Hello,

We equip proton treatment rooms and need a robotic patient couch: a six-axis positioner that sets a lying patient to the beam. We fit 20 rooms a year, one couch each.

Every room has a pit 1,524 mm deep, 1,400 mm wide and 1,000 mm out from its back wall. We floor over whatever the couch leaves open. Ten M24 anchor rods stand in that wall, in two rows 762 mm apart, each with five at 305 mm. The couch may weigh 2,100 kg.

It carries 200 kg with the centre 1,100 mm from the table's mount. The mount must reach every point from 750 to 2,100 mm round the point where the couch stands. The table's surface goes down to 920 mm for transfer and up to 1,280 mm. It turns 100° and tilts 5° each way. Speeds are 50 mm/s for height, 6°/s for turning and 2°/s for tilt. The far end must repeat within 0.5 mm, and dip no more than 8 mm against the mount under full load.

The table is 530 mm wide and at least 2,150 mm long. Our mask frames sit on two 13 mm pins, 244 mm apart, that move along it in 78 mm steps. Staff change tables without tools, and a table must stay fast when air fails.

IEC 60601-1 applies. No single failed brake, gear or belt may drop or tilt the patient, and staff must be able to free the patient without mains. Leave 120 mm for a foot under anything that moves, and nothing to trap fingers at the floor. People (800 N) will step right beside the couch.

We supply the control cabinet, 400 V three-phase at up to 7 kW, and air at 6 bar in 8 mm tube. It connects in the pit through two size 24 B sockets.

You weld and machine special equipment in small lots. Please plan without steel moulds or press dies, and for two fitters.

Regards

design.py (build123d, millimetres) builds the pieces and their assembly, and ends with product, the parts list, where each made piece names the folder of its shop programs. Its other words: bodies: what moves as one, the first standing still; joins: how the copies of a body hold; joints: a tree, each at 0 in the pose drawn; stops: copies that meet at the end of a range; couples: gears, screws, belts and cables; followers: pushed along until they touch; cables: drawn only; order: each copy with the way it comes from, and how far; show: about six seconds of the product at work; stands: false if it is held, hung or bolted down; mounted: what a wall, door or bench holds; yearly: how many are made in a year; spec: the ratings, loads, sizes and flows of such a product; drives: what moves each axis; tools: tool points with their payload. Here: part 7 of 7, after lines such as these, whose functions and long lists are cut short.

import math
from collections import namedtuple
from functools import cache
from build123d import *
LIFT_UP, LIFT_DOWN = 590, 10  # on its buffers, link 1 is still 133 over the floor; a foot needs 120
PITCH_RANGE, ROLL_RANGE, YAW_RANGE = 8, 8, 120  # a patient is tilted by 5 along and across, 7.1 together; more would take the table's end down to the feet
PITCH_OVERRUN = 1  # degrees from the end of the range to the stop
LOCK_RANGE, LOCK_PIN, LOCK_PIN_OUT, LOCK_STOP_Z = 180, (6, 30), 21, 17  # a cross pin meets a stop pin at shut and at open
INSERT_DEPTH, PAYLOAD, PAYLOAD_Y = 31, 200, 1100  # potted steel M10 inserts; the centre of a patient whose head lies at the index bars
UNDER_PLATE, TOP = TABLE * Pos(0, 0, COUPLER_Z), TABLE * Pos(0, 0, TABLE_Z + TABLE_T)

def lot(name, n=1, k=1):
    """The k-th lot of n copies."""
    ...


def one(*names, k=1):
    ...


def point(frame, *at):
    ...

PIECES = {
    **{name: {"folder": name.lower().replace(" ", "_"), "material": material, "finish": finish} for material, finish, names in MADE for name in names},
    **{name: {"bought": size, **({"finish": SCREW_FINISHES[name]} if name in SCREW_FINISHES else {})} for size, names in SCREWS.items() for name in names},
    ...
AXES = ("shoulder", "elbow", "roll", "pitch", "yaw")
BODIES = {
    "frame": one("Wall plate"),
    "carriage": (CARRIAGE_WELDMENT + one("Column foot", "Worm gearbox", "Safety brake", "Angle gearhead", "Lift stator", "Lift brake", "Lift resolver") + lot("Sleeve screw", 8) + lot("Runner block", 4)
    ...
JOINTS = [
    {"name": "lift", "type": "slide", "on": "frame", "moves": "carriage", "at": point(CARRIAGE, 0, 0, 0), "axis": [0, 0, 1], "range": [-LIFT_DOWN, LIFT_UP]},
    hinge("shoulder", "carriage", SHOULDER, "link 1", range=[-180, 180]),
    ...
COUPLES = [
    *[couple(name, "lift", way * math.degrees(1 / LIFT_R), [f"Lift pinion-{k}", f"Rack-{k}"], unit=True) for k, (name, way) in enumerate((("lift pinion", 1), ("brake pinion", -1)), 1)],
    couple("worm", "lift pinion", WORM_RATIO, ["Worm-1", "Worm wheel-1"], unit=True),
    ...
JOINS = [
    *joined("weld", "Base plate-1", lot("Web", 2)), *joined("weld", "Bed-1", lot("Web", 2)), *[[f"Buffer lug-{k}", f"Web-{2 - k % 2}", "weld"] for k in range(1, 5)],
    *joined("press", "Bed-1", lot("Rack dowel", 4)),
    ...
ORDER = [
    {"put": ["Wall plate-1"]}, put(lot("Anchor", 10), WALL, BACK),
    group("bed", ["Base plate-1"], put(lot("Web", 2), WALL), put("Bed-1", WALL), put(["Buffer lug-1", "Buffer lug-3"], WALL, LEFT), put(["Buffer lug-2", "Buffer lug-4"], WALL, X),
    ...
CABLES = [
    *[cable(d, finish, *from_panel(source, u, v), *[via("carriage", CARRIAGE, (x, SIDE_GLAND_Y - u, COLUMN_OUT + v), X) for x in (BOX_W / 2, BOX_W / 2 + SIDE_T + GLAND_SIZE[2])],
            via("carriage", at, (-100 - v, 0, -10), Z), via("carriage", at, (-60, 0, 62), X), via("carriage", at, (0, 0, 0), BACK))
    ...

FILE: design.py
# Drives, with 200 kg lying 1100 from the wrist: 2270 N m with the table's own weight. Each is rated under what its motor and its gearing give.
# That is also the load chart: 200 kg to 1100, 135 kg to 1630, 110 kg to the end. Above it the force sensor bars every move.
#   Lift: 9.5 N m x 312 x 0.6 on a radius of 50 is 35 kN, the worm gearbox bears 30, and 13 are asked. The motor's brake holds 75 kN.
#   The safety brake holds 60 N m x 20 on the same radius, 24 kN; it closes in 0.07 s, and stops a free fall in 70.
#   Shoulder and elbow: 2.4 N m x 1983 x 0.76 is 3600; speeding up to 6 degrees a second in 1 s asks 420 and 160, and the stop's ramp 1420 and 540.
#   Roll: 2.4 x 1395 x 0.76 is 2540, and 2460 are asked at its stop. Pitch: 2.4 x 1610 x 0.71 is 2740, and 2390 are asked at its stop.
#   Their motors' brakes hold over 6000. Should a brake, key, gear or belt fail, the roll brake holds 36 x 139.6 = 5020 at the reducer, and the pitch brake 32 x 161 = 5150.
#   Screws in head and fork are drawn to half of what threads bear in A356-T6; the fork's iron bears more. By a friction of 0.15, the pitch hub's twelve M12, 30 deep and at 55 kN, then hold 4950;
#   the 24 M8 of its flange, at 19 kN, 6100; and the roll hub's twelve M10, at 38 kN, 4500.
#   Yaw: 2.4 x 810 x 0.69 is 1340; 470 are asked at full tilt, and 35 to speed up. The yaw brake holds 18 x 81 = 1460 at the reducer.
#   The main bearings of shoulder, elbow and yaw carry 14300, 7100 and 2440 N m of tilt. They would dent at 74000, 38000 and 12800: 78 rollers 9 x 14, 62 of 8 x 13 and 70 of 5 x 8 a row, at 30 degrees.
# The controller keeps table, hand switch and hose clear of the arm where several axes are near their ends together.
product = {
    "name": "Six-axis robotic patient couch",
    "yearly": 20,
    "pieces": PIECES,
    "bodies": BODIES,
    "joins": JOINS,
    "joints": JOINTS,
    "stops": [{"joint": joint, "at": at, "between": pair} for joint, ends, pairs in (
        ("lift", (-LIFT_DOWN, LIFT_UP), [["Stop block-1", f"Buffer-{k}"] for k in (3, 1)]),
        ("roll", (-ROLL_RANGE, ROLL_RANGE), [one("Roll stop", "Adapter ring")] * 2),
        ("pitch", (-PITCH_RANGE - PITCH_OVERRUN, PITCH_RANGE + PITCH_OVERRUN), [one("Pitch dog", "Fork")] * 2),
        ("yaw", (-YAW_RANGE, YAW_RANGE), [one("Yaw dog", "Yaw stop")] * 2),
        ("lock", (0, LOCK_RANGE), [["Lock pin-1", f"Lock stop-{k}"] for k in (1, 2)])) for at, pair in zip(ends, pairs)],
    "followers": [{"joint": f"detent {k}", "between": [f"Plunger ball-{k}", "Lock shaft-1"], "toward": -1} for k in (1, 2)],
    "couples": COUPLES,
    "drives": [
        {"joint": "lift", "by": one("Lift stator", "Lift rotor"), "rated": 18000, "peak": 25000, "speed": 50, "brake": True},
        *[{"joint": axis, "by": one("Stator", "Rotor", k=k), "rated": rated, "peak": 1.5 * rated, "speed": speed, "brake": True, **({"with": other} if other else {})}
          for k, (axis, rated, speed, other) in enumerate(zip(AXES, (2000, 1000, 2500, 2400, 1200), (6, 6, 2, 2, 6), (None, None, None, "roll", "pitch")), 1)],
    ],
    "tools": [{"on": "Tabletop-1", "at": point(TOP, 0, PAYLOAD_Y, 0), "payload_kg": PAYLOAD}],
    "cables": CABLES,
    "order": ORDER,
    "show": [
        {"move": {"lift": 350}, "seconds": 1.5},
        {"move": {"shoulder": 35, "elbow": -70, "yaw": 35}, "seconds": 2},
        {"move": {"roll": 5, "pitch": 5}, "seconds": 1},
        {"move": {"yaw": -45, "roll": -5, "pitch": -5}, "seconds": 1.5},
        {"move": {"lift": 0, "shoulder": 0, "elbow": 0, "roll": 0, "pitch": 0, "yaw": 0}, "seconds": 2},
    ],
    "stands": False,
    "mounted": ["Wall plate-1"] + lot("Anchor", 10),
    "spec": {"grams": 1895000, "volts": 400, "watts": 7000,
             "loads": [{"on": "Tabletop-1", "newtons": 1960, "way": [0, 0, -1], "at": point(TOP, 0, PAYLOAD_Y, 0)}]},
}
